**Kick-off: overhead area gantry with a hanging six-axis arm**

Integrators keep asking us for one small robot that can serve a whole row of machines and pallets from above. They fit each gantry to one customer's hall, so it must arrive in parts, go up on an imperfect slab and join that site's safety circuit. Plan for 24 a year.

What it has to do:
- Carry 5 kg plus a 0.9 kg vacuum gripper. The tool face is ISO 9409-1-50-4-M6.
- Serve 8.0 x 3.2 m of floor, with parts lying 0.15 to 1.1 m high. It also reaches 0.7 m sideways into machines.
- Cross the 8 m in 13 s and lift through 0.95 m in 3 s.
- Return to a taught point within ±1 mm. With the arm held in one pose, the tool's height may wander by 6 mm over the whole area.

What it has to fit:
- A free area of 13.5 x 6.5 m under a 5.6 m ceiling.
- Pallet trucks enter from all four sides, through openings 4.0 m wide and 2.1 m high.
- The slab is out of level by up to 20 mm either way, and takes a machine of 5 t at most.
- Supply is 415 V three-phase, 5.2 kW.
- The halls are dusty, 5 to 40 °C. Wiring enclosures are to be IP54.

Safety: a stop or a mains failure must not let the arm or its load fall. The stop circuit has two channels and takes in the customer's fence, gate and light curtain. The control cabinet stands apart and is a separate job.

Build cost should stay under 70,000 euros without the cabinet. Processes and suppliers are open.

**Design reasoning**

**What the area and the openings ask for**

An arm on a fixed foot in the middle of 8.0 x 3.2 m would need √(4.0² + 1.6²) = 4.3 m of reach for a 5 kg load. An arm on a floor track blocks the pallet trucks. So a small arm hangs from three linear axes: X along two raised runways, Y along a bridge, Z on a vertical mast.

I estimate 141 kg for mast, arm and load, 353 kg with the carriage, and 1,030 kg with the bridge. These masses size the drives.

**Six columns, no braces**

Four columns would leave 10 m runway spans. With half the moving mass on one runway (5.05 kN), a 203 mm square tube with 7.9 mm wall sags 1.65 mm over 5 m, but eight times that, 13 mm, over 10 m. That breaks the 6 mm limit, so there are three columns a side. A 152 x 5 mm tube fails too: 6.1 mm over 5 m. A 12.7 mm wall on columns and runways adds about 0.92 t and brings a 4.1 t machine to the slab's 5 t.

Diagonal braces would close the openings, so each column stands as a cantilever. If one column took the carriage drive's whole 1,070 N peak, its tube would bend about 0.8 mm at rail height. Each foot stands on four M24 studs, which raise or lower it by 29 mm.

**A bridge with the mast in its middle**

A single beam would carry the mast on its side and twist. Two 152 x 203 x 5 mm tubes, 618 mm apart, take the mast between them. The carriage's 3.46 kN bends the pair by 3,460 x 4,692³ / (48 x 210,000 x 4.07 x 10⁷) = 0.87 mm.

The ceiling leaves room for a rigid mast, so I avoid a telescope with its second set of guides. The mast is a 152 mm square tube, 2,510 mm long. Its rails and rack move with it; blocks and drive stay on the carriage.

**Welded plate, ground where rails lie**

At 24 machines a year I weld the frame from stock hollow sections and laser-cut S235 plate in a few thicknesses. After stress relief the seats for rails, racks and blocks are ground in one holding and then drilled; the joints between trucks and bridge are machined and reamed too. The long seats have just 0.45 mm of stock, so each weldment must first be straightened to 0.3 mm. That saves planing 5 m beams and puts the burden on the welder.

Each runway is two 5.15 m halves, joined over the middle column. The bridge is bolted and dowelled to its trucks, so it travels in parts.

**Racks and plain brake motors**

Belts over 10 m would need retensioning on site, so all three axes run on module 3 racks with the same 24-tooth pinion, 72 mm pitch diameter.

Driving the bridge from one side would put 1,430 N x 2.5 m = 3.6 kN·m on the bridge. Its four blocks, 492 mm apart on each rail, would take that with about 3.6 kN sideways each. So each truck has its own motor, and the controller keeps them in step.

The cost aim settles the type: inverter-fed geared brake motors with encoders instead of servos.

- X: 1,430 N rated on 1,030 kg gives 1.4 m/s². At 730 mm/s, 8 m takes 8 / 0.73 + 0.73 / 1.4 = 11.5 s.
- Y: the same 0.55 kW rating gives 715 N on 353 kg, 2.0 m/s².
- Z: gravity asks 141 x 9.81 x 0.036 = 50 N·m at the pinion; the 1.1 kW, 15:1 drive is rated 103. Its 10 N·m brake holds 150 N·m there, three times the load.

Overtravel switches act 200 mm before the buffers on X and Y and 40 mm before them on Z. An index plunger pins the mast to the carriage before the lift drive is loosened.

**Six joints in two sizes**

Three large and three small joints share one layout: frameless motor, hollow shaft, strain-wave gear at 101:1, spring brake, two encoders and a driver board. The hollow middle carries the leads, so only the gripper's short lead runs outside.

The large motor gives 1.65 x 101 x 0.8 = 133 N·m, rated 130; the small gives 0.41 x 101 x 0.7 = 29, rated 28. I estimate 133 N·m at the shoulder with the arm stretched and the wrist at its worst, and 17 N·m at the wrist.

Housings and elbow have curved, blended skins, so they are cast in A356 and machined at the seats. Arm base, collars and flanges are turned from 6061. The links are aluminium tubes, bonded and cross-pinned. Shoulder to wrist measures 385 + 392 = 777 mm.

**Cables over nine metres**

Supply enters at a middle column and runs through one energy chain per axis. The X chain glides on itself in a trough, on support bars over the far half. At the near end its loop stands well past the runway, so the trough continues there as a nose.

The Y chain lies on its side in a tray that allows only a 75 mm radius. A shelf keeps the 11 mm power cables outside on 82.5 mm, 7.5 diameters. Junction boxes sit on bridge and carriage, with foam gaskets and a gripped hole for each cable.

**Order on site**

Floor plates, columns, levelling and the runways with rails, racks and trays come first. Then the trucks go on. The bridge waits between the runways on trestles and takes the carriage; the mast is lowered into it with blocks and guide plates already on its rails, and pinned. All three rise together and are bolted to the trucks. The drives and the X chain follow; slots and a jack screw set each mesh. Then come the other chains, and last the arm, joint by joint, with its caps on after the leads are plugged. Lubricators and the lift pinion's inspection window stay reachable.

**Check against the brief**

- Payload: met for short use of the worst pose (200 N·m peak). Missed for staying there, 133 N·m against 130 rated. That stays open: whenever the arm waits in that pose, the controller must set the shoulder's brake, which holds 2.5 x 101 = 252 N·m.
- Tool face: met, four M6 on a 50 mm circle, a 31.5 mm pilot and a 6 mm dowel, as ISO 9409-1-50-4-M6 asks.
- Area: met, 9.0 x 3.6 m between home and limit switches.
- Part heights: met, suction lip 0.07 to 1.30 m with the arm straight down.
- Side reach: met for parts more than 0.30 m up. With the mast at its lower limit the shoulder is 1.03 m high; at 0.7 m out the wrist can drop 0.34 m, and the suction lip hangs 0.19 m lower. Turned outward, the gripper sits 0.134 m beyond the wrist's upright joint, which stands 0.121 m off to the side. So the arm need stretch only √((0.7 - 0.134)² - 0.121²) = 0.553 m out, where it can drop 0.546 m: 1.031 - 0.546 - 0.187 = 0.30 m. Parts near the floor are still missed. To the buyer: does any machine hold parts that low? A mast 0.15 m longer would reach them, but could push the gripper into the floor when the arm hangs straight.
- Times: met, 11.5 s, and 0.95 / 0.36 + 0.36 / 2 = 2.8 s for the lift at a gentle 2 m/s².
- Height wander: to be tested. Load sag 0.87 + 1.65 plus own-weight sag 0.6 + 0.9 gives 4.0 mm, which leaves 2 for levelling and the rails' straightness.
- ±1 mm return: to be tested; gear play and the two X motors' step decide it.
- Free area: met, 11.84 x 5.68 m including the chain's loop. Ceiling: met, 5.04 m in use with the mast on its upper buffer, and 5.1 m at assembly. Lowered into the raised bridge, the mast would start with its top at 7.1 m; on 0.65 m trestles the bridge lies 2.0 m lower (7.1 - 2.0 = 5.1 m), and carriage and mast rise with it between the runways. Still missed is the gear that lowers the mast there, with 0.5 m left above it, and then lifts the loaded bridge; it has to be worked out.
- Openings: met, 4.57 m between feet, 2.41 m high over the middle 4 m.
- Slab level: met, 29 mm either way. Mass: met, 4.1 t estimated.
- Supply: 415 V met, 5.2 kW met with the axes staggered. Motors at an assumed 77% efficiency (3.6 kW), arm at 30 A (1.4 kW) and 24 V (0.1 kW) make 5.1 kW before the losses of the low-voltage supplies. With those, or with the arm's 4 s peak of 45 A (0.7 kW more), 5.2 kW would be missed if all axes ran at their rating together, so the controller runs the lift only while bridge and carriage stand. X and Y (2.1 kW), the arm at its peak (2.2 kW) and 24 V (0.1 kW) then make 4.4 kW, which leaves 0.8 for those losses.
- Temperature and IP54: to be tested.
- Nothing falls: missed if the lift's pinion or key breaks, otherwise to be tested. Every arm joint and the lift have spring brakes, and a check valve holds the part. The mast has one brake and no counterweight, so a broken pinion or key would drop it; I left out a second hold for cost, but the fence doesn't protect whoever teaches or services the arm. The carriage must get a catch that grips the mast itself, without power, at every stop and whenever it sinks faster than the drive's 0.36 m/s; it has to hold 141 x 9.81 = 1.4 kN plus the shock, and its size and added mass have to be worked out.
- Stop circuit: two channels, to be tested with the site's devices.
- Cost: not costed; bought parts, welding, grinding and assembly have to be priced against the 70,000 euros before release. Plain brake motors, stock tube, one type of pinion and grinding only at seats and joints serve it.

The model that follows doesn't have the catch. The catch, the lifting gear, the costing and the buyer's answer about low parts hold up its release.

design.py (build123d, millimetres) builds the pieces and their assembly, and ends with product, the parts list, where each made piece names the folder of its shop programs. Its other words: bodies: what moves as one, the first standing still; joins: how the copies of a body hold; joints: a tree, each at 0 in the pose drawn; stops: copies that meet at the end of a range; couples: gears, screws, belts and cables; cables: drawn only; order: each copy with the way it comes from, and how far; show: about six seconds of the product at work; stands: false if it is held, hung or bolted down; mounted: what a wall, door or bench holds; slings: cloth or cord fast to two bodies; yearly: how many are made in a year; spec: the ratings, loads, sizes and flows of such a product; drives: what moves each axis; tools: tool points with their payload. Part 1 of 5:

FILE: design.py
"""X runs along the bridge, y along the runways. On runways and trucks u is measured inward from the runway's middle;
on bridge and carriage v is y from the bridge's middle, and a is x from the mast's axis."""
import functools
import math
from collections import defaultdict
from typing import NamedTuple

from build123d import *
from build123d.topology import SkipClean


EX, EY, EZ = Vector(1, 0, 0), Vector(0, 1, 0), Vector(0, 0, 1)
UP, DOWN = (Align.CENTER, Align.CENTER, Align.MIN), (Align.CENTER, Align.CENTER, Align.MAX)
PITCH = {3: 0.5, 4: 0.7, 5: 0.8, 6: 1, 8: 1.25, 10: 1.5, 12: 1.75, 16: 2, 20: 2.5, 24: 3}
CLEAR = {3: 3.4, 4: 4.5, 5: 5.5, 6: 6.6, 8: 9, 10: 11, 12: 13.5, 16: 17.5, 20: 22, 24: 26}


class Holes(NamedTuple):
    """Like holes: size, mouths, direction and depth; pitch if tapped, sink if countersunk."""
    d: float
    at: list
    along: Vector
    depth: float
    pitch: float = 0
    blind: bool = False
    sink: float = 0
    reamed: bool = False


def tapped(d, at, along, depth, blind=False, pitch=0):
    return Holes(d, at, along, depth, pitch or PITCH[d], blind)


def tapped_plate(d, points, t, pitch=0):
    return tapped(d, [(*p, t / 2) for p in points], -EZ, t, pitch=pitch)


def drilled_plate(d, points, t, **more):
    return Holes(d, [(*p, t / 2) for p in points], -EZ, t, **more)


def grid(xs, ys):
    return [(x, y) for x in xs for y in ys]


def pair(half, about=0):
    return about - half, about + half


def row(count, pitch):
    return [(k - (count - 1) / 2) * pitch for k in range(count)]


def polar(r, degrees):
    return r * math.cos(math.radians(degrees)), r * math.sin(math.radians(degrees))


def ring(d, count, first=0):
    return [polar(d / 2, first + 360 * k / count) for k in range(count)]


# Plate and sheet as stocked, and as ground
# Each weldment is stress-relieved and straightened to 0.3; then all its seats for rails, racks and blocks are ground in one holding, and drilled.
# The seats' ground edges are the datum that the rails are clocked from. The faces between trucks and bridge are machined and reamed after welding too.
# A plano-mill would take 3 off the long seats; the beams are too long for the mill, and the wheel takes 0.5 at most
T2, T3, T5, T6, T10, T13, T16, T19 = 1.9, 3.04, 4.76, 6.35, 9.53, 12.7, 15.88, 19.05
G13, G16, G19, EDGE_STOCK = 12.25, 15.4, 18.6, 0.3

# Layout, and where the axes stand
HEIGHT, SPAN, BAY = 2400, 5000, 5000
BRIDGE_Y, MAST_X, WRIST_TURN = 2985, 2285, 30

# Columns
TUBE, TUBE_WALL, TUBE_R = 203.2, 7.938, 16
FOOT, FOOT_Z, STUD_LENGTH = 430, 80, 150
STUDS = grid(pair(175), pair(175))
ANCHORS = grid(pair(100), pair(175))
COLUMN_Z0, COLUMN_Z1 = FOOT_Z + T19, HEIGHT - T19
COLUMN_LENGTH = COLUMN_Z1 - COLUMN_Z0
SKIRT = [(175, COLUMN_Z0), (175, 485), (130, 770), (130, 1197), (100, 1227)]  # half width, height
FLARE = [(100, 2100), (140, COLUMN_Z1)]
GUSSET_X, GUSSET_HIGH, END_GUSSET, MIDDLE_GUSSET = 75, 270, 220, 330
HEAD_WIDE, HEAD_BOLT_X, PAD_LONG = 320, 135, 500
LIP_BOLTS = grid(row(3, 110), [-132])  # from below, through the outer lip of each end column's head
END_BOLTS, MIDDLE_BOLTS = (-50, 50, 180, 310), (60, 180, 320, 460)  # from the column's axis, along the runway
VENT = 20  # in every closed hollow
FEED_HOLE, FEED_IN, FEED_OUT, FEED_SIDE = 50, (1510, 1590), 2200, 36  # cables pass inside the middle left column
CONNECTOR, CONNECTOR_X, CONNECTOR_Z = (120, 260, 80), -20, 1550
CONNECTOR_SCREWS = grid(pair(45), pair(118))

class Guide(NamedTuple):
    wide: float
    high: float
    pitch: float
    screw: int
    head: tuple  # counterbore
    total: float  # rail's seat to block's top
    block: tuple  # width, length, steel length, flange, ground clearance
    bolts: list
    bolt: int


GUIDE35 = Guide(34, 29, 80, 8, (14, 12), 48, (100, 112, 80, 18, 7.5), grid(pair(31), pair(41)), 10)
GUIDE25 = Guide(23, 22, 60, 6, (11, 9), 36, (70, 84, 58, 14, 5.5), grid(pair(22.5), pair(28.5)), 8)


# Racks and pinions, module 3; racks and rails run on 60 or more past the first touch of each buffer
class Rack(NamedTuple):
    teeth: int  # on one length
    lengths: int  # butted in a run

    long = property(lambda r: r.teeth * TOOTH)
    holes = property(lambda r: [x + s for x in row(r.lengths, r.long) for s in row(RACK_SCREWS, RACK_PITCH)])


MODULE, TEETH, BACKLASH = 3, 24, 0.1
TOOTH, PINION_R = math.pi * MODULE, MODULE * TEETH / 2
RACK, RACK_LINE, RACK_HOLE, RACK_HEAD = 29, 26, 9, (14, 9)
RACK_SCREWS, RACK_PITCH = 12, 13 * TOOTH  # in one length; screw to screw
X_RACK, Y_RACK, Z_RACK = Rack(157, 7), Rack(157, 3), Rack(162, 1)
PINION_FACE, PINION_HUB, PINION_HUB_D, PINION_GAP = 30, 14, 48, 36  # gap: motor flange to teeth
PINION_FILLET = 0.8
PINION_SEAT, PINION_END = PINION_GAP - PINION_HUB, PINION_GAP + PINION_FACE
PINION_MID = PINION_GAP + PINION_FACE / 2
SHAFT, KEY, KEY_SEAT, KEYWAY = 25, (8, 7, 36), 8.5, 15.8  # DIN 6885 key


# Gearmotors: IEC flange with 110 spigot and four M8 on 130
class Gearmotor(NamedTuple):
    kind: str
    behind: float  # from the flange to the motor's face, or to its axis if it lies across a bevel stage
    across: float  # from the output's axis to the face of a motor that lies across
    longer: float  # how much further its shaft stands out
    frame: tuple  # diameter, length with the brake
    encoder: tuple  # diameter, length, height of its plug
    plug: tuple  # power plug: from the frame's rear, height, the way its mouth points

    power = property(lambda g: Plane((g.frame[0] / 2 + g.plug[1], 0, g.plug[0] - g.frame[1]), z_dir=g.plug[2]))
    signal = property(lambda g: Plane((g.encoder[0] / 2 + g.encoder[2], 0, -g.encoder[1] / 2), z_dir=EY))


SPIGOT, FLANGE, ROUND_FLANGE, FLANGE_THICK, FLANGE_BOLTS = 110, 120, 160, 16, ring(130, 4, 45)
TRAVEL = Gearmotor("Travel", 62, 146, 14, (140, 140), (84, 28, 22), (28, 22, EZ))
CROSS = Gearmotor("Cross", 196, FLANGE / 2, 0, (128, 225), (60, 34, 22), (28, 36, EY))
LIFT = Gearmotor("Lift", 126, 0, 0, (160, 235), (84, 28, 22), (84, 44, EY))
POWER_PLUG, SIGNAL_PLUG, PLUG_REACH = 26, 20, 28  # angled: their diameters; from the stem to the mouth
TRAVEL_CROWN = [(56, 0), (56, 122), (50, 130), (42, 130), (42, 136), (9, 136), (9, 144)]  # radius and height round the output: gear room, cover, oil plug
TRAVEL_BARREL = [(36, -86), (36, -76), (52, -76), (52, -66), (61, -60), (61, 92), (70, 92), (70, 104), (52, 104), (52, 128), (74, 128), (74, TRAVEL.across)]  # along the motor's axis
LIFT_CASE = (140, 124, 100)  # high, wide, long; a round neck leads on to the motor
SLOT, JACK_LUG, JACK_HIGH, JACK_GAP = (17, 11), (30, 20), 7.5, 14  # the mesh is set by slots and a jack screw

# Runways
OVERHANG = 150
HALF = BAY + OVERHANG
RUNWAY_Z = HEIGHT + T13 + TUBE / 2
RUNWAY_TOP = RUNWAY_Z + TUBE / 2
X_SEAT, X_SEAT_U0, X_RAIL_LONG = 133.35 - EDGE_STOCK, -57, 2 * HALF  # the seat's width and its outer edge
X_SEAT_U = X_SEAT_U0 + X_SEAT / 2
X_SEAT_Z, X_RAIL_Z = RUNWAY_TOP + G19 / 2, RUNWAY_TOP + G19
X_RAIL_HOLES = row(128, GUIDE35.pitch)
X_RACK_U = 55.5  # its back; it lies beside the rail, its teeth inward
SPLICE, SPLICE_BOLTS = (50, 160), grid([28], row(3, 55))
STOP, STOP_SCREWS = (38.1, 57.15, 80), row(3, 25)  # wide, high, long
STOP_FACE = BAY + 65  # from the runway's middle
BUFFER_U, BUFFER_Z, X_BUFFER = -80, 2655, (50, 60)
FLAG, FLAG_WIDE, LONG_FLAG = 80, 20, 240  # what the switches see: 40 before a buffer on Z, 200 on X and Y, which stop in 170 from full speed
FLAG_LEAD = (LONG_FLAG - FLAG) / 2
SENSOR_LONG, SENSOR_GAP = 80, 2  # half the switches' range, set by their nuts
OILER_REACH = 36, 21, 32  # to the X rack, the Y rack and the Z rail
LAMP_AT, LAMP_Z, LAMP_SCREWS = (130, 10390), 2610, ring(56, 2, 90)
LAMP_SOCKET = ((-50, 40), 20)  # M12 panel socket for the lamp's supply: place on the bracket, thread
LAMP_WALL = grid((5070, 5120), pair(45))

# Trays beside the runways
class Bracket(NamedTuple):
    top: float  # the tray's seat, from the bracket's datum
    low: float
    high: float
    reach: float
    deep: float
    screws: tuple  # heights of the wall screws
    tray: float  # the tray screws, from the wall


TRAY_LONG = 1200  # one length from bracket to bracket
STATIONS = [-100 + TRAY_LONG * k for k in range(9)] + [10100]
BRACKET_WIDE, TRAY_SCREW, TRAY_U = 60, 13, -247.5
TRAY, TRAY_END = (185, 78), 640
TROUGH = (179, 124)  # guides both runs of the X chain over their whole height, with 2.6 of play a side
# With the bridge at its near buffer the chain's loop stands 1.1 m beyond the runway's first bracket. So the trough runs on there as a tapered nose,
# which a further bracket holds down; it is always fitted
NOSE, NOSE_HIGH, NOSE_STATION = 1200, 64, STATIONS[0] + TRAY_LONG // 2
TROUGH_STATIONS = sorted([*STATIONS, NOSE_STATION])
CHAIN_BRACKET = Bracket(45, -85, 85, 238, 50, pair(60), -TRAY_U - TUBE / 2)
CABLE_BRACKET = CHAIN_BRACKET._replace(top=-15)
TRAY_FLOOR = RUNWAY_Z + CHAIN_BRACKET.top + T2
FEED_TRAY_Y, FEED_WINDOW = STATIONS[4], (4985, 150, 190)  # window: middle, width, length
GLIDE_LONG, GLIDE_RAMP, GLIDE_SCREWS = 396, (40, 6), pair(100)  # short bars with gaps, free to grow, carry the chain's upper run
GLIDES = [7500 + y for y in row(12, GLIDE_LONG + 4)]

# Energy chains: width, height, link, bend radius
X_CHAIN, Y_CHAIN, Z_CHAIN = (170, 60, 90, 193), (50, 40, 50, 75), (50, 30, 45, 100)
CHAIN_WALL, CHAIN_INSET, CHAIN_BOSS = 1.5, 5, (14, 8)
CHAIN_FLOOR = CHAIN_INSET + CHAIN_WALL  # where the cables lie
X_FIXED, X_LOOP, X_DIP, X_RISE, X_TOW_Z, X_CHAIN_SCREW = 4850, 118, 35, 2850, 2782, 50

# Trucks
TRUCK_U0, TRUCK_Z = -100, X_RAIL_Z + GUIDE35.total
TRUCK_TOP = TRUCK_Z + G19
BRIDGE_HALF, WEB_Z0, WEB_Z1 = 385, 2658, 2880
X_BLOCKS = (-310, 182)
X_PINION_U, X_PINION_V = X_RACK_U + RACK_LINE + PINION_R, -490
WEB_U = 122.5
END_U = WEB_U + T13
BEAM_U = END_U + G19
RIB_V, DECK_HALF = 125, 140
BRIDGE_BOLTS, BRIDGE_DOWELS = grid((-185, -60, 60, 185), (2735, 2840)), grid(pair(185), [2787])
CABLE_V, CABLE_Z, CABLE_HOLE = 309, 2782, 90  # cables pass through the rear beam; the front one is vented there
X_LUGS, X_LUG = (-BRIDGE_HALF + T19 / 2, 155 - T19 / 2), (41, 52)
X_TIPS = X_LUGS[0] - T19 / 2 - X_BUFFER[1], X_LUGS[1] + T19 / 2 + X_BUFFER[1]
X_RANGE = BAY - STOP_FACE - X_TIPS[0] - BRIDGE_Y, BAY + STOP_FACE - X_TIPS[1] - BRIDGE_Y
X_SENSORS, X_OILER = (-230, -170, 70), -200  # home, near and far limit
X_PLATE, X_SLOTS = (-172, 86, -86, 86), grid((-152, -107), pair(45))  # from the pinion's axis
TRUCK_NOSE = (56, -580)  # its inner front corner; it carries the motor plate
X_PLUG_TURN, X_ENCODER_TURN, X_LANES = 35, (35, 115), (62, 38)  # from upright toward the beam, clear of the tray; u of the motor's two cables
TOW, TOW_U, TOW_SCREWS, TOW_GAUGE = 50.8, (-315, 10), (-70, -15), 30
POST_HALF, POST_TOP, POST_GUSSET = 100, 3138, 92
POST_Z = WEB_Z1 + T13
Y_BUFFER_Z, SPACER, LONG_BUFFER, SHORT_BUFFER = (3025, 3095), (69.85, 78), (76, 160), (72, 60)


# Junction boxes
class Fittings(NamedTuple):
    post: tuple  # the lid's standoffs, on clinch studs: thread, length
    posts: list
    screws: list  # through the back
    terminals: tuple  # long, wide, high
    way: Vector  # along the terminals
    earth: tuple  # the studs of box and lid

    deep = property(lambda f: f.post[1] + T3)
    feet = property(lambda f: [(f.way.X * s, f.way.Y * s) for s in pair(f.terminals[0] / 2 + TERMINAL_FOOT)])
    studs = property(lambda f: [*f.posts, *f.feet, f.earth[0]])


BOX_GASKET, BOX_GAP, LID_LIP = (10, 3), 2, 3  # foam frame on the lid: width, thickness; what the walls squeeze it to; the lid's overhang
ENTRY, GROMMET = 76, (2, 4, 3)  # cable entries; grommet: wall, width and thickness of its rim
COLUMN_EARTH, LUG, TERMINAL_FOOT, TERMINAL_Z = 200, (1, 18, 2.5), 8, 40  # earth lug: thick, long, its barrel's radius
BRIDGE_BOX, BRIDGE_BOX_Z, HANDLE_AT = (740, 230), 2786, (0, -55)
IN_BRIDGE_BOX = Fittings((5, 55), grid(row(4, 230), pair(91)), grid(pair(RIB_V), (-56, 64)), (200, 120, 45), EX, ((-170, -75), (170, -75)))

# The carriage's box is an upright with a rounded tongue. The cable loop ends on the tongue and enters the step above it;
# the cables leave by the recess below it, between tongue and foot, and pass through the cheek
CARRIAGE_BOX_AT = (205, 3175)
BOX_LEFT, BOX_BOTTOM, BOX_TOP, BOX_STEP, BOX_SLANT = -40, -113, 123, 88, (53, 75)
TONGUE, TONGUE_R, LID_TAB = (207, 23), 53, (44, 44)  # the middle of its round end; the tab that the lid is lifted by
BOX_CORNERS = [(BOX_LEFT, BOX_BOTTOM), (BOX_SLANT[0], BOX_BOTTOM), (BOX_SLANT[1], TONGUE[1] - TONGUE_R), (TONGUE[0], TONGUE[1] - TONGUE_R),
               (TONGUE[0], TONGUE[1] + TONGUE_R), (BOX_STEP, TONGUE[1] + TONGUE_R), (BOX_STEP, BOX_TOP), (BOX_LEFT, BOX_TOP)]
BOX_FOOT, BOX_FOOT_LONG, BOX_FOOT_SCREWS = 76.2, 170, pair(60)
OUTLET, OUTLET_X, OUTLET_DEEP, OUTLET_Z, INLET = 60, 118, 62, 3098, (80, 18)  # the outlet's hole in the tongue, and its twin in the cheek
IN_CARRIAGE_BOX = Fittings((5, 130), [(-23, -96), (30, -96), (-23, 106), (95, 62), (238, 23)], grid([74], (-5, 35)), (120, 60, 116), EY, ((60, 80), (60, 80)))

# Cables, and where each passes its entry; the glands seal and grip every cable in a hole of its own
POWER, SIGNAL, LEAD = 11, 8, 5
BRIDGE_IN = [*zip((POWER, SIGNAL) * 4 + (SIGNAL,), ring(50, 9, 10)), (LEAD, (0, 0))]  # from the X chain, and the left home switch
# Through the Y chain; its shelf keeps the power cables on the outside of the bend
Y_BUNDLE = [(POWER, (7.5, z)) for z in row(3, 13)] + [(SIGNAL, (-4, z)) for z in row(4, 10)]
Y_SHELF, Y_HEAD_SEAT = 1, 3  # from the chain's middle outward; under the sunk screw heads of its moving end
LOOP_ROW = [(d, (x, 0)) for d, x in zip((SIGNAL, POWER) * 3 + (SIGNAL,), row(7, 11))]  # the same, side by side in the cable loop
BRIDGE_OUT = [*Y_BUNDLE, (POWER, (-8, 26)), (SIGNAL, (8, 26)), *((LEAD, (p, -28)) for p in row(3, 7))]  # and the right motor and switches
CARRIAGE_OUT = [*zip((POWER, SIGNAL) * 3, ring(30, 6, 30)), *((LEAD, p) for p in ring(48, 6))]  # Y motor, Z motor, arm, switches

# Bridge
BEAM, BEAM_WALL, BEAM_R, BEAM_Z0 = (152.4, 203.2), 5, 10, 2668
BEAM_V, BEAM_TOP, BEAM_LONG = BRIDGE_HALF - BEAM[0] / 2, BEAM_Z0 + BEAM[1], SPAN - 2 * BEAM_U
BEAM_PAD, BEAM_PADS = (80, 120), [2540 + x for x in row(5, 735)]  # under each beam; the girder is clamped on them for grinding
NARROW_SEAT, WIDE_SEAT, WIDE_SEAT_V = 38.1 - EDGE_STOCK, 88.9 - EDGE_STOCK, 290
Y_SEAT_LONG, Y_RAIL_LONG = 4660, 4690
Y_RAIL_Z, Y_RAIL_HOLES = BEAM_TOP + G13, row(78, GUIDE25.pitch)
Y_RACK_V, Y_RACK_X = 266, 50  # its back; its middle from the middle of the span
Y_PINION_V = Y_RACK_V - RACK_LINE - PINION_R
Y_STATIONS = [SPAN / 2 + s * x for s in (-1, 1) for x in (235, 1115, 1995)]
Y_TRAY, Y_TRAY_V, Y_TRAY_Z, Y_TRAY_ENDS = (214, 60), -497, 2868, (-330, 2265, 5100)
Y_WINDOW = (5025, 150, 100)  # the cables come up through the floor
Y_BRACKET = Bracket(0, -56, -10, 212, 40, (-44, -22), -Y_TRAY_V - BRIDGE_HALF)
Y_FOOT = 3  # of the fixed end, which keeps the chain off the bend in the tray
Y_RUN_FIXED = Y_TRAY_V - Y_TRAY[0] / 2 + T3 + Y_FOOT + Y_CHAIN[1] / 2
Y_RUN = Y_RUN_FIXED + 2 * Y_CHAIN[3]
Y_CHAIN_Z, Y_FIXED, Y_LOOP, CHAIN_SCREWS = Y_TRAY_Z + T3 + Y_CHAIN[0] / 2, 3030, 1610, (15, 42)  # the chain lies on its side

# Carriage
BASE_Z = Y_RAIL_Z + GUIDE25.total
BASE_TOP = BASE_Z + G16
BASE_A, BASE_HALF, MAST_WINDOW = (-160, 441), 375, (-92, 121, 115)
Y_BLOCKS = (-70, 275)
CHEEK_V, WALL_A, SIDE_A, TOWER_TOP, SIDE_TOP = 356, 100, 363, 3234, 3100
CHEEK = [(20, BASE_TOP), (BASE_A[1], BASE_TOP), (BASE_A[1], BASE_TOP + 25), (385, 3130), (300, TOWER_TOP),
         (-66, TOWER_TOP), (-66, 3200), (50, 3135), (62, 3060), (20, 2985)]
WALL_V0, SHELF_HALF, SHELF_TOP, STRIKER = 110, 95, TOWER_TOP + T19, (120, 140)
SHELF_EAR, SHELF_NOTCH = [(146, 125), (128, 145), (128, 220)], (116, -68, -4)  # over each wall; for the rack
Y_PINION_A, Y_SLOTS, Y_PLATE = 195, grid((-35, 128), (-129, -91)), (-66, 150, -146, 68)
Y_SENSOR_V, Y_SENSORS, Y_OILER = -255, (0, 60, 320), 20  # home, which meets the left flag 60 before the left limit, and the two limits
Y_RANGE = T19 + SPACER[1] + LONG_BUFFER[1] - MAST_X - BASE_A[0], SPAN - T19 - SPACER[1] - SHORT_BUFFER[1] - MAST_X - SIDE_A - T13
# The cable loop is a length of energy chain that rests on its link stops, from the tow bracket in the tray up to the box's tongue.
LOOP_CHAIN, LOOP_V, LOOP_A, LOOP_ENDS, LOOP_SCREW = (96, 46, 58, 187), -449, 555, (462, 378), (17, 25)  # its screws: from an end, to either side
LOOP_TOP = CARRIAGE_BOX_AT[1] + TONGUE[1] + TONGUE_R + LOOP_CHAIN[1] / 2
LOOP_FOOT = LOOP_TOP - 2 * LOOP_CHAIN[3]
TOW_A, TOW_PLATE, TOW_PLATE_Z = 380, (400, 497, -497, -398), LOOP_FOOT + LOOP_CHAIN[1] / 2  # the Y chain's moving end; the plate over the loop's foot
STAY_SCREWS = grid((-362, -340), [G16 / 2])  # tie the tow bracket to the base plate's end

# Mast
MAST, MAST_Z0, MAST_Z1, MAST_FLANGE = 152.4, 2275, 4785, 172
Z_RAIL_A, Z_RAIL_Z, Z_RAIL_LONG, Z_RAIL_HOLES = -35, 3720, 2120, row(35, GUIDE25.pitch)
Z_RAIL_V = MAST / 2 + G13
GUIDE_V, Z_BLOCKS = Z_RAIL_V + GUIDE25.total, (3010, 3410)
GUIDE_PLATE = [(-80, BASE_TOP), (WALL_A, BASE_TOP), (WALL_A, TOWER_TOP + 10), (72, TOWER_TOP + 38), (72, 3475), (-120, 3475), (-120, TOWER_TOP), (-80, TOWER_TOP - 40)]
GUIDE_SIDE_SCREWS, GUIDE_FOOT_SCREWS = (2990, 3095, 3200), (-55, 60)
Z_SENSOR_A, Z_SENSORS, Z_OILER = 40, (3030, 3090, 3300), 3328  # home, upper and lower limit
RACK_BAR, Z_RACK_A, Z_RACK_V, Z_RACK_Z = (25.4, G19), MAST / 2 + 5, -26.5, 3863
Z_PINION_A, Z_PINION_Z = Z_RACK_A + RACK_LINE + PINION_R, 3420
Z_FLANGE_V = Z_RACK_V + PINION_MID
Z_PLATE, Z_SLOTS, Z_JACK = (-63, 114, -160, 80), grid((7, 72), (-138, -96)), -117  # from the pinion's axis
UPSTAND = (125, 305, 3352)
Z_GUARD, Z_GUARD_DEEP, Z_GUARD_SCREWS = (32, 61, -78, 70), 100, grid([82], pair(50))
GUARD_FRAME, GUARD_FRAME_SCREWS = [(64, -84), (64, 71), (-72, 71), (-98, 14), (-70, -84)], grid([46], (-60, 48))
COVER, COVER_AT, COVER_SCREWS = (92, 88), (-8, -10), grid(pair(37), pair(35))
Z_BUFFER_A, Z_BUFFER_V, Z_BUFFER_SEATS = 125, 27, (2365, 4703)
BUFFER_ANGLE, BUFFER_WIDE, BUFFER_SCREWS = 76.2, 70, grid(pair(18), (28, 60))  # takes 6.5 kN when the drive pushes the mast onto it
BUFFER_HEEL = MAST / 2 + T13
Z_PAD, Z_PAD_SCREWS, Z_POST, Z_POST_A, Z_STOP_PLATE = (72, 66), pair(22), (31.75, 240), 138, 70
Z_RANGE = (Z_PINION_Z + Z_PLATE[3] + T13 - Z_BUFFER_SEATS[1] + SHORT_BUFFER[1], BASE_Z - Z_POST[1] - T10 - Z_BUFFER_SEATS[0] - SHORT_BUFFER[1])
# An index plunger pins the mast to the carriage, raised or on its lower buffer, before the lift drive is slackened or taken off
LOCK_AT, LOCK_STOPS, LOCK_LUG, LOCK_NOTCH = (17, 3200), (0, Z_RANGE[0] - 4), (70, 36), (26, 14)
LOCK_THREAD, LOCK_PIN, LOCK_STROKE, LOCK_NOSE, LOCK_BODY = (20, 1.5), 12, 12, MAST / 2 + LOCK_LUG[1] + 2, 42
Z_CHAIN_A, Z_RUN, Z_FIXED, Z_LOOP, Z_MOVING = -110, 45, 3700, 4550, 4280  # behind the mast
Z_RUN_FIXED, Z_TROUGH, Z_TROUGH_TOP, MAST_ENTRY = Z_RUN + 2 * Z_CHAIN[3], (62, 56), 4450, (38, 46, 4170)
ARM_SOCKET = (32, 1.5, 45)  # in the mast's flange: thread, pitch, length under it


# Arm joints
class Joint(NamedTuple):
    size: str
    d: float  # housing
    rim: tuple  # z of the slanted rim at the port and opposite
    top: float  # cap
    port: tuple  # diameter, z of its axis, x of its face
    socket: tuple  # diameter, depth
    radial: int  # screws and dowel round the socket
    radial_at: float  # from its mouth
    radial_step: int  # degrees from screw to screw
    seal: float
    gear: tuple  # circular spline of the strain-wave unit: outside, pitch circle, width
    bearing: tuple  # the unit's crossed rollers: bore, split, outside, width
    hat: float  # z of the seat of the flexspline's brim
    outer: tuple  # screw, length and circle of twelve, through outer ring and brim into the housing
    inner: tuple  # likewise through flange and circular spline into the inner ring; both hold twice the peak by friction
    ball: tuple  # rotor bearings: bore, inner ring, outside, width
    washer: tuple  # wave washer on the front one: bore, thickness, free height, newtons as fitted
    shaft: tuple  # bore, land of its seal, seat of the magnets
    shaft_seal: tuple  # outside, width
    wall: float  # z where the motor room begins
    stator: tuple  # bore, from, to
    room: tuple  # rear room: diameter, z of its floor
    posts: tuple  # circle and length of the standoffs
    brake: tuple  # diameter, width, screw circle
    board: tuple  # diameter, x of its flat
    encoder: tuple  # rings: outside, radius of the chip that reads them
    tube: tuple  # cable tube: ground outside, stock, wall
    channel: tuple  # the cables' way from the port: width, x of its floor
    notch: tuple  # the motor leads' way through the end plate: width, y of its round end
    power_plug: tuple  # lies on the board: long, wide, high, core to core
    power_at: tuple  # radius, and angle to either side
    power_hole: float  # for its pins
    bus_at: tuple  # x of both bus plugs, y of the port's
    motor_plug: tuple  # hangs under the board: wide, deep, high
    plug_y: float  # of the motor plug and, opposite, the brake's
    core: float  # 48 V cores
    phase: float  # motor leads

    hub_bore = property(lambda j: j.ball[0] - PRESS)  # of what is shrunk onto the rotor shaft
    ball_seat = property(lambda j: j.ball[2] - BEARING_PRESS)  # the rear bearing locates the rotor
    sliding_seat = property(lambda j: j.ball[2] + BEARING_SLIP)  # the front one floats
    gear_z = property(lambda j: j.seal + 1)
    bearing_z = property(lambda j: j.gear_z + j.gear[2])
    brim_z = property(lambda j: j.bearing_z + j.bearing[3])
    flange_z = property(lambda j: -JOINT_GAP - j.socket[1])
    inner_head_z = property(lambda j: j.bearing_z + 2 * j.inner[0] - 1 - j.inner[1])
    shaft_z = property(lambda j: j.gear_z - j.ball[3])
    washer_z = property(lambda j: j.shaft_z - WASHER_HIGH)
    brake_z = property(lambda j: j.room[1] + j.ball[3] + 2)
    board_z = property(lambda j: j.room[1] + END_RIM + j.posts[1])
    board_hole = property(lambda j: j.tube[0] + 3)
    tube_bore = property(lambda j: j.tube[1] - 2 * j.tube[2])
    tube_z = property(lambda j: (j.flange_z + 2.5, j.board_z + 11))
    cap_seat = property(lambda j: j.board_z + BOARD + CAP_POST[1])
    board_post = property(lambda j: (3, j.posts[1], 8))
    pin = property(lambda j: (j.radial, 4 * j.radial - 4))  # size of the socket's screws and dowel
    radial_angles = property(lambda j: [s * angle for s in (1, -1) for angle in range(30, 180, j.radial_step)])  # to either side of the dowel
    slant = property(lambda j: Plane((0, 0, sum(j.rim) / 2), x_dir=(j.d, 0, j.rim[0] - j.rim[1]), z_dir=(j.rim[1] - j.rim[0], 0, j.d)))


# The gears are hollow units of the hat type, sizes 25 and 17, with their own output bearing
LARGE = Joint("Large", d=116, rim=(120, 93), top=140, port=(104, 62, 74), socket=(92, 12), radial=5, radial_at=7, radial_step=30, seal=5,
              gear=(85, 63.5, 12), bearing=(68, 88, 110, 18.7), hat=40, outer=(4, 30, 102), inner=(4, 30, 77),
              ball=(30, 33.8, 42, 7), washer=(35, 0.55, 2.8, 215), shaft=(25, 32, 34), shaft_seal=(42, 4), wall=47, stator=(52, 48.5, 75.5), room=(108, 79), posts=(96, 28), brake=(70, 13, 60),
              board=(107, 42), encoder=(56, 24.25), tube=(22, 22.225, 1.1), channel=(20, 45), notch=(16, 43.5),
              power_plug=(28, 15.6, 8.4, 7.2), power_at=(39.5, 150), power_hole=2.7, bus_at=(35, 24), motor_plug=(12.6, 7.4, 17.6), plug_y=44, core=4, phase=2.5)
SMALL = Joint("Small", d=86, rim=(91, 72), top=114, port=(76, 46, 55), socket=(65, 10), radial=4, radial_at=5.8, radial_step=60, seal=4,
              gear=(60, 43.2, 7.5), bearing=(47, 64, 80, 16), hat=31.5, outer=(3, 25, 74), inner=(3, 20, 54),
              ball=(20, 23.8, 32, 7), washer=(25, 0.35, 2.5, 115), shaft=(16.5, 22, 24), shaft_seal=(28, 4), wall=37.5, stator=(36, 39, 57), room=(78, 60), posts=(68, 25), brake=(50, 10, 42),
              board=(77, 30.5), encoder=(34.5, 13.5), tube=(14, 14.287, 0.9), channel=(14, 32.5), notch=(14, 32.5),
              power_plug=(24, 10.2, 5.2, 5), power_at=(26, 146), power_hole=1.9, bus_at=(23, 19), motor_plug=(12.6, 4.4, 17.6), plug_y=31.5, core=2.6, phase=1.6)
JOINT_GAP, PRESS, BEARING_PRESS, SLIP, PLAY, LEAD_IN = 2, 0.02, 0.01, 0.05, 0.15, 0.5  # PLAY: end plates, which their standoffs hold
BEARING_SLIP, WASHER_HIGH, WASHER_WAVES = 0.02, 1.5, 4  # an H7 seat; the wave washer as fitted
BUS_PLUG, BRAKE_PLUG, BUS_LEAD, MOTOR_PITCH = (9.9, 4.5, 8), (5.9, 4.5, 8), 3.2, 3  # JST PH with their plugs; the pitch of Micro-Fit
SINK, GEAR_PILOT = {4: 9.2, 5: 11.4, 6: 13.6}, 2
END_RIM, BOARD, CAP_POST, CAP_GAP, CAP_GASKET = 3, 1.6, (3, 12, 6), 1, 1.5  # the cap squeezes its foam gasket by a third
ENCODER_GAP, ENCODER_DISC, ENCODER_HUB = 1.3, 2.2, 5  # ring to board; its thickness; length and wall of its hub
ARM_BASE, ARM_BASE_BOLTS, ARM_DOWELS = (148, 74), ring(132, 4, 45), ring(126, 2)
UPPER_ARM, FOREARM = 385, 392
UPPER_TUBE, FORE_TUBE, COLLAR, WRIST_COLLAR, TUBE_SEAT = (76.2, 3), (69.85, 2.5), 30, 10, 25
CROSS_PIN, UPPER_PIN_Z = (4, 8), 24  # one at the back of each bonded seat sets the link's twist
ELBOW, ELBOW_NECK, ELBOW_WALL = (56, 88), 78, 9  # the forearm's axis from the socket's face; the neck's end from the joint's axis
TOOL_FLANGE, TOOL_BOLTS, TOOL_PILOT = (63, 30), ring(50, 4, 45), (31.5, 5)  # ISO 9409-1-50-4-M6
TOOL_BEND, TOOL_PLUG = 8, (29, 22, 5.5)  # inside radius of the tool bracket; angled plug: height, reach to the side, radius
GRIPPER, GRIPPER_OUT, GRIPPER_TOP, GRIPPER_SCREWS, SUCTION_PAD = (84, 102), 56, 50, ring(56, 4, 45), (125, 32)


# ---------------------------------------------------------------- features that many pieces share
def drill(*tables):
    """Cuts the holes; a blind thread's core runs on by three pitches."""
    for h in tables:
        with Locations(*[Plane(p, z_dir=-h.along) for p in h.at]):
            Cylinder(h.d / 2, h.depth, align=DOWN, mode=Mode.SUBTRACT)
            if h.pitch and h.blind:
                Cylinder(round(h.d - h.pitch, 1) / 2, h.depth + 3 * h.pitch, align=DOWN, mode=Mode.SUBTRACT)
            if h.sink:
                with Locations((0, 0, LEAD_IN)):  # runs out through a face that rises beside the hole
                    Cone(0, h.sink / 2 + LEAD_IN, h.sink / 2 + LEAD_IN, align=DOWN, mode=Mode.SUBTRACT)


def radial_holes(d, at, axis, zero, radius, depth, angles, **more):
    """Holes round a socket or spigot, pointing at its axis."""
    ways = [zero.rotate(Axis((0, 0, 0), axis), angle) for angle in angles]
    return [Holes(d, [tuple(Vector(at) + way * radius)], -way, depth, **more) for way in ways]


def outline(points):
    """A polygon through the points, whichever way round they run."""
    area = sum(p[0] * q[1] - q[0] * p[1] for p, q in zip(points, points[1:] + points[:1]))
    return Polygon(*(points if area > 0 else points[::-1]), align=None)


def between(x0, x1, y0, y1, r=0, mode=Mode.ADD):
    with Locations(((x0 + x1) / 2, (y0 + y1) / 2)):
        return RectangleRounded(abs(x1 - x0), abs(y1 - y0), r, mode=mode) if r else Rectangle(abs(x1 - x0), abs(y1 - y0), mode=mode)


def cut_circles(d, points):
    with Locations(*points):
        Circle(d / 2, mode=Mode.SUBTRACT)


def mirrored(half):
    return half + [(-x, y) for x, y in half[::-1]]


def half_section(points, plane=Plane.XZ):
    """The (radius, z) outline of a turned piece."""
    with BuildSketch(plane) as sketch:
        outline(points)
    return sketch.sketch


def sleeve(outside, bore, z0, z1, mode=Mode.ADD):
    revolve(half_section([(bore / 2, z0), (outside / 2, z0), (outside / 2, z1), (bore / 2, z1)]), Axis.Z, mode=mode)


def hollow_section(wide, high, wall, r, plane):
    with BuildSketch(plane) as sketch:
        RectangleRounded(wide, high, r)
        RectangleRounded(wide - 2 * wall, high - 2 * wall, r - wall, mode=Mode.SUBTRACT)
    return sketch.sketch


def fold(start, end, t, high, on=Plane.XY, way=1, shape=None, r=0):
    """A flange bent square, inside radius r or t, from an edge of the sheet that lies on the plane and left of start -> end.

    high is its outside height, shape its outline if it is no rectangle. Gives the flange's plane: x along the edge, y away from the bend."""
    start, end = on.from_local_coords(start), on.from_local_coords(end)
    along, long = (end - start).normalized(), (end - start).length
    out, up = along.cross(on.z_dir), on.z_dir * way
    r = r or t
    centre = start + on.z_dir * (r + t if way > 0 else -r)
    with BuildSketch(Plane(centre, x_dir=out, z_dir=out.cross(-up))) as quarter:
        Circle(r + t)
        Circle(r, mode=Mode.SUBTRACT)
        Rectangle(r + t, r + t, align=Align.MIN, mode=Mode.INTERSECT)
    extrude(quarter.sketch, amount=long, dir=along)
    face = Plane(centre + out * (r if way > 0 else r + t), x_dir=along, z_dir=along.cross(up))
    with BuildSketch(face) as wall:
        outline(shape or [(0, 0), (long, 0), (long, high - r - t), (0, high - r - t)])
    extrude(wall.sketch, amount=t, dir=face.z_dir)
    return face


def pierce(d, points, along, depth):
    drill(Holes(d, points, along, depth))


# ---------------------------------------------------------------- columns
FLOOR_PLATE_HOLES = [tapped_plate(24, STUDS, T19)]
END_HEAD_HOLES = [tapped_plate(16, grid(pair(HEAD_BOLT_X), END_BOLTS), T19), drilled_plate(CLEAR[12], LIP_BOLTS, T19)]
END_PAD_HOLES = [tapped_plate(12, LIP_BOLTS, T13)]
MIDDLE_HEAD_HOLES = [tapped_plate(16, grid(pair(HEAD_BOLT_X), [s * y for s in (-1, 1) for y in MIDDLE_BOLTS]), T19)]
FEED_COLUMN_HOLES = [
    Holes(FEED_HOLE, [(CONNECTOR_X, TUBE / 2, z - COLUMN_Z0) for z in FEED_IN], -EY, TUBE_WALL),
    Holes(FEED_HOLE, [(-TUBE / 2, y, FEED_OUT - COLUMN_Z0) for y in pair(FEED_SIDE)], EX, TUBE_WALL),
    tapped(6, [(CONNECTOR_X + x, TUBE / 2, CONNECTOR_Z + z - COLUMN_Z0) for x, z in CONNECTOR_SCREWS], -EY, TUBE_WALL),
    tapped(5, [(CONNECTOR_X, TUBE / 2, CONNECTOR_Z + COLUMN_EARTH - COLUMN_Z0)], -EY, TUBE_WALL)]


def make_floor_plate():
    with BuildPart() as plate:
        with BuildSketch():
            RectangleRounded(FOOT, FOOT, 15)
            cut_circles(CLEAR[20], ANCHORS)
        extrude(amount=T19 / 2, both=True)
        drill(*FLOOR_PLATE_HOLES)
    return plate.part


def make_foot_plate():
    with BuildPart() as plate:
        with BuildSketch():
            RectangleRounded(FOOT, FOOT, 15)
            cut_circles(CLEAR[24], STUDS)
            cut_circles(VENT, [(0, 0)])
        extrude(amount=T19 / 2, both=True)
    return plate.part


def column_tube(holes=()):
    with BuildPart() as tube:
        extrude(hollow_section(TUBE, TUBE, TUBE_WALL, TUBE_R, Plane.XY), amount=COLUMN_LENGTH)
        drill(*holes)
    return tube.part


def make_column_tube():
    return column_tube()


def make_feed_column_tube():
    return column_tube(FEED_COLUMN_HOLES)


def flat_plate(points, t, holes=()):
    with BuildPart() as plate:
        with BuildSketch():
            outline(points)
        extrude(amount=t / 2, both=True)
        drill(*holes)
    return plate.part


def make_column_skirt():
    return flat_plate(mirrored([(x, z - COLUMN_Z0) for x, z in SKIRT]), T6)


def make_column_flare():
    return flat_plate(mirrored([(x, z - COLUMN_Z1) for x, z in FLARE]), T6)


def head_gusset(reach):
    with BuildPart() as gusset:
        with BuildSketch():
            outline([(0, 0), (0, -GUSSET_HIGH), (14, -GUSSET_HIGH), (reach, -14), (reach, 0)])
            cut_circles(36, [(reach / 2 - 10, -65)])
        extrude(amount=T10 / 2, both=True)
    return gusset.part


def make_end_gusset():
    return head_gusset(END_GUSSET)


def make_middle_gusset():
    return head_gusset(MIDDLE_GUSSET)


def head_plate(y0, y1, t, holes=(), bolts=()):
    with BuildPart() as plate:
        with BuildSketch():
            between(*pair(HEAD_WIDE / 2), y0, y1, 8)
            if bolts:
                cut_circles(CLEAR[16], grid(pair(HEAD_BOLT_X), bolts))
        extrude(amount=t / 2, both=True)
        drill(*holes)
    return plate.part


def make_end_head_plate():
    return head_plate(-OVERHANG, PAD_LONG - OVERHANG, T19, END_HEAD_HOLES)


def make_middle_head_plate():
    return head_plate(-PAD_LONG, PAD_LONG, T19, MIDDLE_HEAD_HOLES)


# ---------------------------------------------------------------- runways; each half lies along y from the joint, about its own middle
def wall_holes(stations):
    return tapped(8, [(-TUBE / 2, abs(y - BAY) - HALF / 2, z) for y, z in grid(stations, CHAIN_BRACKET.screws)], EX, TUBE_WALL)


NEAR_RUNWAY_HOLES = [wall_holes([y for y in TROUGH_STATIONS if y < BAY])]
FAR_RUNWAY_HOLES = [wall_holes([y for y in STATIONS if y > BAY]), tapped(8, [(TUBE / 2, y - HALF / 2, z) for y, z in LAMP_WALL], -EX, TUBE_WALL)]
RUNWAY_SEAT_HOLES = [
    tapped_plate(GUIDE35.screw, [(-X_SEAT_U, y - HALF / 2) for y in X_RAIL_HOLES if y > 0], G19),
    tapped_plate(8, [(X_RACK_U + RACK_HOLE - X_SEAT_U, y - HALF / 2) for y in X_RACK.holes if y > 0], G19),
    tapped(8, [(-X_SEAT / 2, STOP_FACE + STOP[2] / 2 + y - HALF / 2, 0) for y in STOP_SCREWS], EX, 16, True)]
END_STOP_HOLES = [Holes(CLEAR[8], [(G19 / 2 - STOP[1] / 2, y, STOP[0] / 2) for y in STOP_SCREWS], -EZ, STOP[0])]


def make_end_pad():
    return head_plate(-OVERHANG, PAD_LONG - OVERHANG, T13, END_PAD_HOLES, END_BOLTS)


def make_middle_pad():
    return head_plate(0, PAD_LONG, T13, bolts=MIDDLE_BOLTS)


def runway_tube(holes):
    with BuildPart() as tube:
        extrude(hollow_section(TUBE, TUBE, TUBE_WALL, TUBE_R, Plane.XZ), amount=HALF / 2, both=True)
        drill(*holes)
    return tube.part


def make_near_runway_tube():
    return runway_tube(NEAR_RUNWAY_HOLES)


def make_far_runway_tube():
    return runway_tube(FAR_RUNWAY_HOLES)


def bar(x, y, z, holes=()):
    with BuildPart() as piece:
        Box(x, y, z)
        drill(*holes)
    return piece.part


def make_runway_seat():
    return bar(X_SEAT, HALF, G19, RUNWAY_SEAT_HOLES)


def make_splice_lug():
    with BuildPart() as lug:
        with BuildSketch():
            between(0, SPLICE[0], *pair(SPLICE[1] / 2))
            fillet(vertices().group_by(Axis.X)[-1], 12)
            cut_circles(CLEAR[12], SPLICE_BOLTS)
        extrude(amount=T19 / 2, both=True)
    return lug.part


def make_end_stop():
    return bar(STOP[1], STOP[2], STOP[0], END_STOP_HOLES)


def make_switch_flag():
    return bar(FLAG, FLAG_WIDE, T10)


def make_long_switch_flag():
    return bar(LONG_FLAG, FLAG_WIDE, T10)


def tray_holes(b):
    return [(b.tray, b.top, BRACKET_WIDE / 2 + z) for z in pair(TRAY_SCREW)]


RUNWAY_BRACKET_HOLES = {b: [Holes(CLEAR[6], tray_holes(b), -EY, T3)] for b in (CHAIN_BRACKET, CABLE_BRACKET)}


def tray_bracket(b, screw, holes):
    """x points away from the wall, y up; both flanges are bent toward z."""
    root, seat, upright = 2 * T3, b.top - 2 * T3, 36
    with BuildPart() as bracket:
        with BuildSketch():
            between(root, upright, b.low, b.high)
            between(upright - 10, b.reach, b.top - b.deep, seat)
        extrude(amount=T3)
        fold((root, b.high), (root, b.low), T3, BRACKET_WIDE)
        fold((b.reach, seat), (upright + 14, seat), T3, BRACKET_WIDE)
        pierce(CLEAR[screw], [(0, y, BRACKET_WIDE / 2) for y in b.screws], EX, T3)
        drill(*holes)
    return bracket.part


def make_chain_tray_bracket():
    return tray_bracket(CHAIN_BRACKET, 8, RUNWAY_BRACKET_HOLES[CHAIN_BRACKET])


def make_cable_tray_bracket():
    return tray_bracket(CABLE_BRACKET, 8, RUNWAY_BRACKET_HOLES[CABLE_BRACKET])


def channel(size, t, y0, y1, holes=(), window=None, nose=0):
    """A U of sheet along y, its floor on z = 0; over the length of a nose its walls fall toward y0."""
    half, long, high = size[0] / 2 - 2 * t, y1 - y0, size[1] - 2 * t
    wall = [(0, 0), (long, 0), (long, high), *([(nose, high), (0, NOSE_HIGH - 2 * t)] if nose else [(0, high)])]
    with BuildPart() as tray:
        with BuildSketch():
            between(-half, half, y0, y1)
            if window:
                between(*pair(window[1] / 2), *pair(window[2] / 2, window[0]), 15, Mode.SUBTRACT)
        extrude(amount=t)
        fold((half, y0), (half, y1), t, size[1], shape=wall)
        fold((-half, y1), (-half, y0), t, size[1], shape=[(long - x, y) for x, y in wall])
        drill(*holes)
    return tray.part


GLIDE_X = (X_CHAIN[0] - T16) / 2
GLIDE_SEATS = grid(pair(GLIDE_X), [y + s for y in GLIDES for s in GLIDE_SCREWS])
NOSE_TIP, END_TROUGH_LONG = STATIONS[0] - NOSE, TRAY_LONG / 2
NOSE_LONG = NOSE_STATION - NOSE_TIP


def tray_screws(stations, start, end):
    """Two on each bracket."""
    return [y for station in stations for y in pair(TRAY_SCREW, station) if start < y < end]


def floor_holes(stations, start, long, more=()):
    """From the tray's near end."""
    points = [*grid([0], tray_screws(stations, start, start + long)), *((x, y) for x, y in more if start < y < start + long)]
    return [Holes(CLEAR[6], [(x, y - start, 0) for x, y in points], EZ, T2)]


TRAY_HOLES, END_TRAY_HOLES = floor_holes(STATIONS, STATIONS[0], TRAY_LONG), floor_holes(STATIONS, STATIONS[8], TRAY_END)
TROUGH_HOLES, END_TROUGH_HOLES = floor_holes(STATIONS, STATIONS[5], TRAY_LONG, GLIDE_SEATS), floor_holes(STATIONS, STATIONS[8], END_TROUGH_LONG, GLIDE_SEATS)
FEED_TRAY_HOLES = floor_holes(STATIONS, FEED_TRAY_Y, TRAY_LONG, GLIDE_SEATS + grid(pair(X_CHAIN_SCREW), [X_FIXED - CHAIN_SCREWS[1]]))
NOSE_HOLES = floor_holes(TROUGH_STATIONS, NOSE_TIP, NOSE_LONG)


def make_tray():
    return channel(TRAY, T2, 0.5, TRAY_LONG - 0.5, TRAY_HOLES)


def make_end_tray():
    return channel(TRAY, T2, 0.5, TRAY_END, END_TRAY_HOLES)


def make_chain_trough():
    return channel(TROUGH, T2, 0.5, TRAY_LONG - 0.5, TROUGH_HOLES)


def make_feed_tray():
    return channel(TROUGH, T2, 0.5, TRAY_LONG - 0.5, FEED_TRAY_HOLES, (FEED_WINDOW[0] - FEED_TRAY_Y, *FEED_WINDOW[1:]))


def make_chain_end_trough():
    return channel(TROUGH, T2, 0.5, END_TROUGH_LONG - 0.5, END_TROUGH_HOLES)


def make_trough_nose():
    return channel(TROUGH, T2, 0, NOSE_LONG - 0.5, NOSE_HOLES, nose=NOSE)


GLIDE_HOLES = [tapped(6, [(x, 0, 0) for x in GLIDE_SCREWS], EY, 16, True)]


def make_glide_bar():
    """Stands on y = 0, with a ramp at each end."""
    half, high = GLIDE_LONG / 2, X_CHAIN[1]
    return flat_plate(mirrored([(half, 0), (half, high - GLIDE_RAMP[1]), (half - GLIDE_RAMP[0], high)]), T16, GLIDE_HOLES)


def make_lamp_bracket():
    """Lies on the runway's inner wall; x runs back from the runway's end, y up."""
    top, lamp, out = LAMP_Z - RUNWAY_Z - 2 * T5, BAY + HALF - LAMP_AT[1], LAMP_AT[0] - TUBE / 2
    with BuildPart() as bracket:
        with BuildSketch():
            outline([(100, -65), (0, -65), (lamp - 45, top - 25), (lamp - 45, top), (100, top)])
            cut_circles(CLEAR[8], [(HALF - y, z) for y, z in LAMP_WALL])
            cut_circles(12.5, [LAMP_SOCKET[0]])
        extrude(amount=T5)
        fold((lamp + 45, top), (lamp - 45, top), T5, 80)
        pierce(12, [(lamp, LAMP_Z - RUNWAY_Z, out)], -EY, T5)
        pierce(CLEAR[6], [(lamp + x, LAMP_Z - RUNWAY_Z, out + z) for z, x in LAMP_SCREWS], -EY, T5)
    return bracket.part


# ---------------------------------------------------------------- trucks; heights count from the truck plate's top
def lowered(points, z):
    return [(x, y - z) for x, y in points]


X_BLOCK_BOLTS = [(u, v + dv) for v in X_BLOCKS for dv, u in GUIDE35.bolts]
X_PLATE_SCREWS, X_OILER_AT = [(X_PINION_U + u, X_PINION_V + v) for u, v in X_SLOTS], (X_RACK_U + RACK_LINE, X_OILER)
TRUCK_PLATE_HOLES = [drilled_plate(CLEAR[10], X_BLOCK_BOLTS, G19), tapped_plate(10, X_PLATE_SCREWS, G19), tapped_plate(12, [*grid([BUFFER_U], X_SENSORS), X_OILER_AT], G19, 1)]

BEAM_MOUTHS = grid(pair(CABLE_V), [CABLE_Z - TRUCK_TOP])
TRUCK_WEB_HOLES = [drilled_plate(10, lowered(BRIDGE_DOWELS, TRUCK_TOP), T13, reamed=True)]
TRUCK_RIB_HOLES = [
    tapped_plate(8, grid(TOW_SCREWS, [X_TOW_Z + X_CHAIN[1] / 2 + TOW_GAUGE - TRUCK_TOP]), T13),
    tapped(6, [(TRUCK_U0, BRIDGE_BOX_Z + z - TRUCK_TOP, 0) for _, z in IN_BRIDGE_BOX.screws[:2]], EX, 12, True)]
BUFFER_LUG_HOLES = [tapped_plate(8, [(BUFFER_U - TRUCK_U0, BUFFER_Z - TRUCK_Z)], T19)]
JACK_LUG_HOLES = [tapped_plate(6, [(0, JACK_HIGH)], T13)]
SPACER_HOLES = [Holes(CLEAR[12], [(0, 0, SPACER[1])], -EZ, SPACER[1])]
TOW_HOLES = [Holes(CLEAR[8], [(u, 0, TOW_GAUGE) for u in TOW_SCREWS], EY, T6), tapped(6, [(u, TOW_GAUGE, 0) for u in pair(X_CHAIN_SCREW, TRAY_U)], EZ, T6)]


def make_truck_plate():
    with BuildPart() as plate:
        with BuildSketch():
            between(TRUCK_U0, WEB_U, *pair(BRIDGE_HALF))
            between(TRUCK_U0, *TRUCK_NOSE, 0)
            fillet(vertices().filter_by(lambda p: p.Y < 0 and p.X < WEB_U - 1), 15)
        extrude(amount=G19 / 2, both=True)
        drill(*TRUCK_PLATE_HOLES)
    return plate.part


def make_truck_web():
    """Its underside meets the bridge, and is faced on the welded truck; alike at both ends, so that it serves left and right."""
    with BuildPart() as web:
        with BuildSketch():
            between(*pair(BRIDGE_HALF), WEB_Z0 - TRUCK_TOP, WEB_Z1 - TRUCK_TOP, 6)
            cut_circles(CLEAR[12], lowered(BRIDGE_BOLTS, TRUCK_TOP))
            cut_circles(CABLE_HOLE, BEAM_MOUTHS)
        extrude(amount=T13 / 2, both=True)
        drill(*TRUCK_WEB_HOLES)
    return web.part


def make_truck_rib():
    with BuildPart() as rib:
        with BuildSketch():
            between(TRUCK_U0, WEB_U, 0, WEB_Z1 - TRUCK_TOP)
            chamfer(vertices().group_by(Axis.X)[-1].sort_by(Axis.Y)[0], 14)  # passes the web's seam
            cut_circles(60, [(50, 75)])
        extrude(amount=T13 / 2, both=True)
        drill(*TRUCK_RIB_HOLES)
    return rib.part


def make_truck_deck():
    return flat_plate([(TRUCK_U0, -DECK_HALF), (END_U - 4, -DECK_HALF), (END_U - 4, DECK_HALF), (TRUCK_U0, DECK_HALF)], T13)


def make_buffer_post():
    with BuildPart() as post:
        with BuildSketch():
            between(*pair(POST_HALF), 0, POST_TOP - POST_Z)
            chamfer(vertices().group_by(Axis.Y)[-1], 20)
            cut_circles(CLEAR[12], grid([0], [z - POST_Z for z in Y_BUFFER_Z]))
        extrude(amount=T19 / 2, both=True)
    return post.part


def make_post_gusset():
    with BuildPart() as gusset:
        with BuildSketch():
            outline([(0, 0), (-POST_GUSSET, 0), (-POST_GUSSET, 14), (-12, POST_TOP - POST_Z - 22), (0, POST_TOP - POST_Z - 22)])
            cut_circles(24, [(-38, 85)])
        extrude(amount=T10 / 2, both=True)
    return gusset.part


def make_buffer_lug():
    return flat_plate([(0, 0), (0, -X_LUG[1]), (X_LUG[0], -X_LUG[1]), (X_LUG[0], 0)], T19, BUFFER_LUG_HOLES)


def make_jack_lug():
    return flat_plate(mirrored([(JACK_LUG[0] / 2, 0), (JACK_LUG[0] / 2, JACK_LUG[1])]), T13, JACK_LUG_HOLES)


def make_buffer_spacer():
    with BuildPart() as spacer:
        Cylinder(SPACER[0] / 2, SPACER[1], align=UP)
        drill(*SPACER_HOLES)
    return spacer.part


def make_tow_arm():
    with BuildPart() as arm:
        with BuildSketch(Plane.YZ.offset(TOW_U[0])):
            outline([(0, 0), (TOW, 0), (TOW, T6), (T6, T6), (T6, TOW), (0, TOW)])
        extrude(amount=TOW_U[1] - TOW_U[0])
        drill(*TOW_HOLES)
    return arm.part


# ---------------------------------------------------------------- drives; the motor plates lie about the pinion's axis
FLANGE_HOLES = drilled_plate(CLEAR[8], FLANGE_BOLTS, T13)
X_MOTOR_PLATE_HOLES = [FLANGE_HOLES]
Y_MOTOR_PLATE_HOLES = [FLANGE_HOLES]
Z_PAD_X = Z_BUFFER_A - Z_PINION_A
Z_MOTOR_PLATE_HOLES = [FLANGE_HOLES, tapped_plate(6, Z_GUARD_SCREWS, T13)]
Z_MOTOR_PLATE_EDGE = [tapped(6, [(Z_PAD_X + x, Z_PLATE[3], 0) for x in Z_PAD_SCREWS], -EY, 10, True)]
Z_PAD_OFFSET = Z_FLANGE_V - T13 / 2 - Z_BUFFER_V
Z_PAD_HOLES = [drilled_plate(CLEAR[6], grid(Z_PAD_SCREWS, [Z_PAD_OFFSET]), T13, sink=SINK[6])]
Z_GUARD_HOLES = [tapped(5, [(*p, T3) for p in GUARD_FRAME_SCREWS], -EZ, T3)]
GUARD_FRAME_HOLES = [tapped_plate(3, [(COVER_AT[0] + x, COVER_AT[1] + y) for x, y in COVER_SCREWS], T5)]


def motor_plate(span, slots, turn, holes, nose=8):
    with BuildPart() as plate:
        with BuildSketch():
            between(*span)
            fillet(vertices().group_by(Axis.X)[-1], nose)
            fillet(vertices().group_by(Axis.X)[0], 8)
            cut_circles(SPIGOT, [(0, 0)])
            with Locations(*slots):
                SlotOverall(*SLOT, rotation=turn, mode=Mode.SUBTRACT)
        extrude(amount=T13 / 2, both=True)
        chamfer([e for e in edges().filter_by(GeomType.CIRCLE) if abs(e.radius - SPIGOT / 2) < 0.01], LEAD_IN)
        drill(*holes)
    return plate.part


def corners(x0, x1, y0, y1):
    return [(x0, y0), (x1, y0), (x1, y1), (x0, y1)]


def make_x_motor_plate():
    return motor_plate(X_PLATE, X_SLOTS, 0, X_MOTOR_PLATE_HOLES, ROUND_FLANGE / 2)


def make_y_motor_plate():
    return motor_plate(Y_PLATE, Y_SLOTS, 90, Y_MOTOR_PLATE_HOLES)


def make_z_motor_plate():
    return motor_plate(Z_PLATE, Z_SLOTS, 0, Z_MOTOR_PLATE_HOLES + Z_MOTOR_PLATE_EDGE)


def make_pinion():
    """z = 0 is the hub's face; a tooth and the keyway point along x."""
    base, tip, root = PINION_R * math.cos(math.radians(20)), PINION_R + MODULE, PINION_R - 1.25 * MODULE
    involute = lambda r: math.degrees(math.tan(math.acos(base / r)) - math.acos(base / r))
    half = lambda r: math.degrees((TOOTH / 2 - BACKLASH) / (2 * PINION_R)) + involute(PINION_R) - involute(r)
    flank = [base + 0.1, (base + PINION_R) / 2, PINION_R, (PINION_R + tip) / 2, tip]
    step, foot = 360 / TEETH, half(base) + 1.9
    with BuildPart() as pinion:
        with BuildSketch(Plane.XY.offset(PINION_HUB)):
            with BuildLine():
                for turn in (step * k for k in range(TEETH)):
                    for s in (-1, 1):
                        Spline(*[polar(r, turn + s * half(r)) for r in flank])
                        ThreePointArc(polar(flank[0], turn + s * half(flank[0])), polar(root + 0.6, turn + s * (half(base) + 0.5)), polar(root, turn + s * foot))
                    ThreePointArc(polar(tip, turn - half(tip)), polar(tip, turn), polar(tip, turn + half(tip)))
                    Line(polar(root, turn + foot), polar(root, turn + step - foot))
            make_face()
        extrude(amount=PINION_FACE)
        Cylinder(PINION_HUB_D / 2, PINION_HUB, align=UP)
        fillet(edges().filter_by(GeomType.CIRCLE).filter_by(lambda e: abs(e.radius - PINION_HUB_D / 2) < 0.01).sort_by(Axis.Z)[-1], PINION_FILLET)
        long = PINION_HUB + PINION_FACE
        revolve(half_section([(0, 0), (SHAFT / 2 + 1, 0), (SHAFT / 2, 1), (SHAFT / 2, long), (0, long)]), Axis.Z, mode=Mode.SUBTRACT)
        Box(KEYWAY, KEY[0], long, align=(Align.MIN, Align.CENTER, Align.MIN), mode=Mode.SUBTRACT)
    return pinion.part


def make_pinion_washer():
    with BuildPart() as washer:
        sleeve(34, CLEAR[10], -T5 / 2, T5 / 2)
    return washer.part


def make_z_pinion_guard():
    """The lip for the frame lies on z = 0, its leg and foot behind it."""
    x0, x1, y0, y1 = Z_GUARD
    with BuildPart() as guard:
        with BuildSketch():
            between(x0, x1 - T3, y0, y1)
        extrude(amount=T3)
        leg = fold((x1 - T3, y0), (x1 - T3, y1), T3, Z_GUARD_DEEP - T3, way=-1)
        fold((y1 - y0, Z_GUARD_DEEP - 3 * T3), (0, Z_GUARD_DEEP - 3 * T3), T3, 32, leg, -1)
        pierce(CLEAR[6], [(x, y, -Z_GUARD_DEEP) for x, y in Z_GUARD_SCREWS], EZ, T3)
        drill(*Z_GUARD_HOLES)
    return guard.part


def make_z_guard_frame():
    """Closes the guard in front of pinion and rack; the mesh is checked through its window."""
    with BuildPart() as plate:
        with BuildSketch():
            outline(GUARD_FRAME)
            fillet(vertices(), 18)
            between(*pair(COVER[0] / 2 - 17, COVER_AT[0]), *pair(COVER[1] / 2 - 12, COVER_AT[1]), 10, Mode.SUBTRACT)
            cut_circles(CLEAR[5], GUARD_FRAME_SCREWS)
        extrude(amount=T5 / 2, both=True)
        drill(*GUARD_FRAME_HOLES)
    return plate.part


def make_inspection_cover():
    with BuildPart() as cover:
        with BuildSketch():
            RectangleRounded(*COVER, 10)
            cut_circles(CLEAR[3], COVER_SCREWS)
        extrude(amount=T2 / 2, both=True)
    return cover.part


def make_z_striker():
    with BuildPart() as pad:
        with BuildSketch():
            RectangleRounded(*Z_PAD, 8)
        extrude(amount=T13 / 2, both=True)
        drill(*Z_PAD_HOLES)
    return pad.part
